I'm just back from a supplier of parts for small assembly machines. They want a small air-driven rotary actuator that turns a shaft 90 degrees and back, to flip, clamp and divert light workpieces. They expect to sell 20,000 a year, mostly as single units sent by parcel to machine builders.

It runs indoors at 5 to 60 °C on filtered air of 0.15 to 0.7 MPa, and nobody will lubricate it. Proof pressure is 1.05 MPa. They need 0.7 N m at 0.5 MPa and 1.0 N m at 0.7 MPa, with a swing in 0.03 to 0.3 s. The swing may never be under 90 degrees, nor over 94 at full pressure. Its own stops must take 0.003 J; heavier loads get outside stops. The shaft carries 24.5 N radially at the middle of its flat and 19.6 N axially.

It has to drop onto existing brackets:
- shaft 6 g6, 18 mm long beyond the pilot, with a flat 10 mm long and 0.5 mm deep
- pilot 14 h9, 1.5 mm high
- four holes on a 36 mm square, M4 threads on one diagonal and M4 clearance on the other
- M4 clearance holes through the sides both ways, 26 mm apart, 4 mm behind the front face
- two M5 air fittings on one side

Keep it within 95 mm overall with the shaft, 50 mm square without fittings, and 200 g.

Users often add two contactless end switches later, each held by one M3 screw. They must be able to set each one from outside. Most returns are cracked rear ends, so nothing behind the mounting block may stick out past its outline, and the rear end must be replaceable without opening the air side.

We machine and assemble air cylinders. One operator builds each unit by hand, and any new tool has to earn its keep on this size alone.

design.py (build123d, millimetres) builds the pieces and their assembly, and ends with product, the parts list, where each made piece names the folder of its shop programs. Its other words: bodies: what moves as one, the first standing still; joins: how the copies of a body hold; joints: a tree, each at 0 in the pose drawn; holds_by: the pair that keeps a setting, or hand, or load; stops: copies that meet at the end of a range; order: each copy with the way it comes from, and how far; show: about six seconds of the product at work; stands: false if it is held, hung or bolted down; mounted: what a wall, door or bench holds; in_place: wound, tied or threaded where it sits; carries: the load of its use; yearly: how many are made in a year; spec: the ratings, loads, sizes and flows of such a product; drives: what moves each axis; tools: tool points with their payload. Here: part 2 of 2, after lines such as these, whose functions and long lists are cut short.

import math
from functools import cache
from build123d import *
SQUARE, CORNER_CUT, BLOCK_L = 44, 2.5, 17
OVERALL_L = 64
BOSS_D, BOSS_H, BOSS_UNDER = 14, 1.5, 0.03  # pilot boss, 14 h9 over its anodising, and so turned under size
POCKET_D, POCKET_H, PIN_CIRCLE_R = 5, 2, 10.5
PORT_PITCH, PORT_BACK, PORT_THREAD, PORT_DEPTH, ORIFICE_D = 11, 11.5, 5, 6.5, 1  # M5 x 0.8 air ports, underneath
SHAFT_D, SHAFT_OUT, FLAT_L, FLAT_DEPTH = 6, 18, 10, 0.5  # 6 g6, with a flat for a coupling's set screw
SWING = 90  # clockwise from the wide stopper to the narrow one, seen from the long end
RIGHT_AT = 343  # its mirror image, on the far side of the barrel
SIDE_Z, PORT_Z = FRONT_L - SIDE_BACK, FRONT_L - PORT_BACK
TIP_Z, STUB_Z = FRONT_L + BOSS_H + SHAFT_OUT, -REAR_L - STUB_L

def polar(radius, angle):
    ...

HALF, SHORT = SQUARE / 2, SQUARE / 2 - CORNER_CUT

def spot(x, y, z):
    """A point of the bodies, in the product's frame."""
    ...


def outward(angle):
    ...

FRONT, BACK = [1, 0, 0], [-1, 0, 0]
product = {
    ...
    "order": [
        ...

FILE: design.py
        {"put": ["Holder screw-2", "Switch screw-2"], "from": outward(RIGHT_AT), "travel": 15},
        {"put": ["Ring label-1"], "from": FRONT, "travel": 22},
        {"put": ["Rating label-1"], "from": outward(90), "travel": 10},
    ],
    "show": [
        {"move": {"swing": SWING}, "seconds": 1.2}, {"move": {"swing": 0}, "seconds": 1.2},
        {"move": {"swing": SWING}, "seconds": 0.6}, {"move": {"swing": SWING}, "seconds": 0.6},
        {"move": {"swing": 0}, "seconds": 0.6}, {"move": {"swing": 0}, "seconds": 0.6},
        {"move": {"swing": SWING}, "seconds": 0.6}, {"move": {"swing": 0}, "seconds": 0.6},
    ],
    "carries": [{"on": ["Vane shaft-1"], "newtons": 24.5}],
    "stands": False,
    "mounted": ["Front body-1"],
    "spec": {
        "size": [OVERALL_L + BOSS_H + SHAFT_OUT, SQUARE, SQUARE],
        "grams": 170,
        "mates": [["Front body-1", "M5"], ["Front body-1", "M4"], ["Front body-1", "holes 36"]],
        "work": [{"drive": "swing", "by": "fluid", "out": "swing", "travel": SWING, "newtons": 700, "rated": 824}],  # N mm at 0.5 MPa
        "loads": [
            {"on": "Vane shaft-1", "newtons": 24.5, "way": [0, 0, -1], "at": spot(0, 0, TIP_Z - FLAT_L / 2)},
            {"on": "Vane shaft-1", "newtons": 19.6, "way": BACK, "at": spot(0, 0, TIP_Z)},
            {"joint": "swing", "newton_metres": 1.0},
            {"in": "Front body-1", "bar": 10.5},
            {"in": "Rear body-1", "bar": 10.5},
        ],
        "flows": [  # each port fills one room of the chamber and empties it the same way; "out" is a point in that room
            {"of": "air", "bar": 7, "in": spot(-PORT_PITCH / 2, 2 - HALF, PORT_Z), "out": spot(-PIN_CIRCLE_R, -4, PORT_Z), "bore": 0.8},
            {"of": "air", "bar": 7, "in": spot(PORT_PITCH / 2, 2 - HALF, PORT_Z), "out": spot(*polar(PIN_CIRCLE_R, 135), 0), "bore": 0.8},
        ],
    },
}
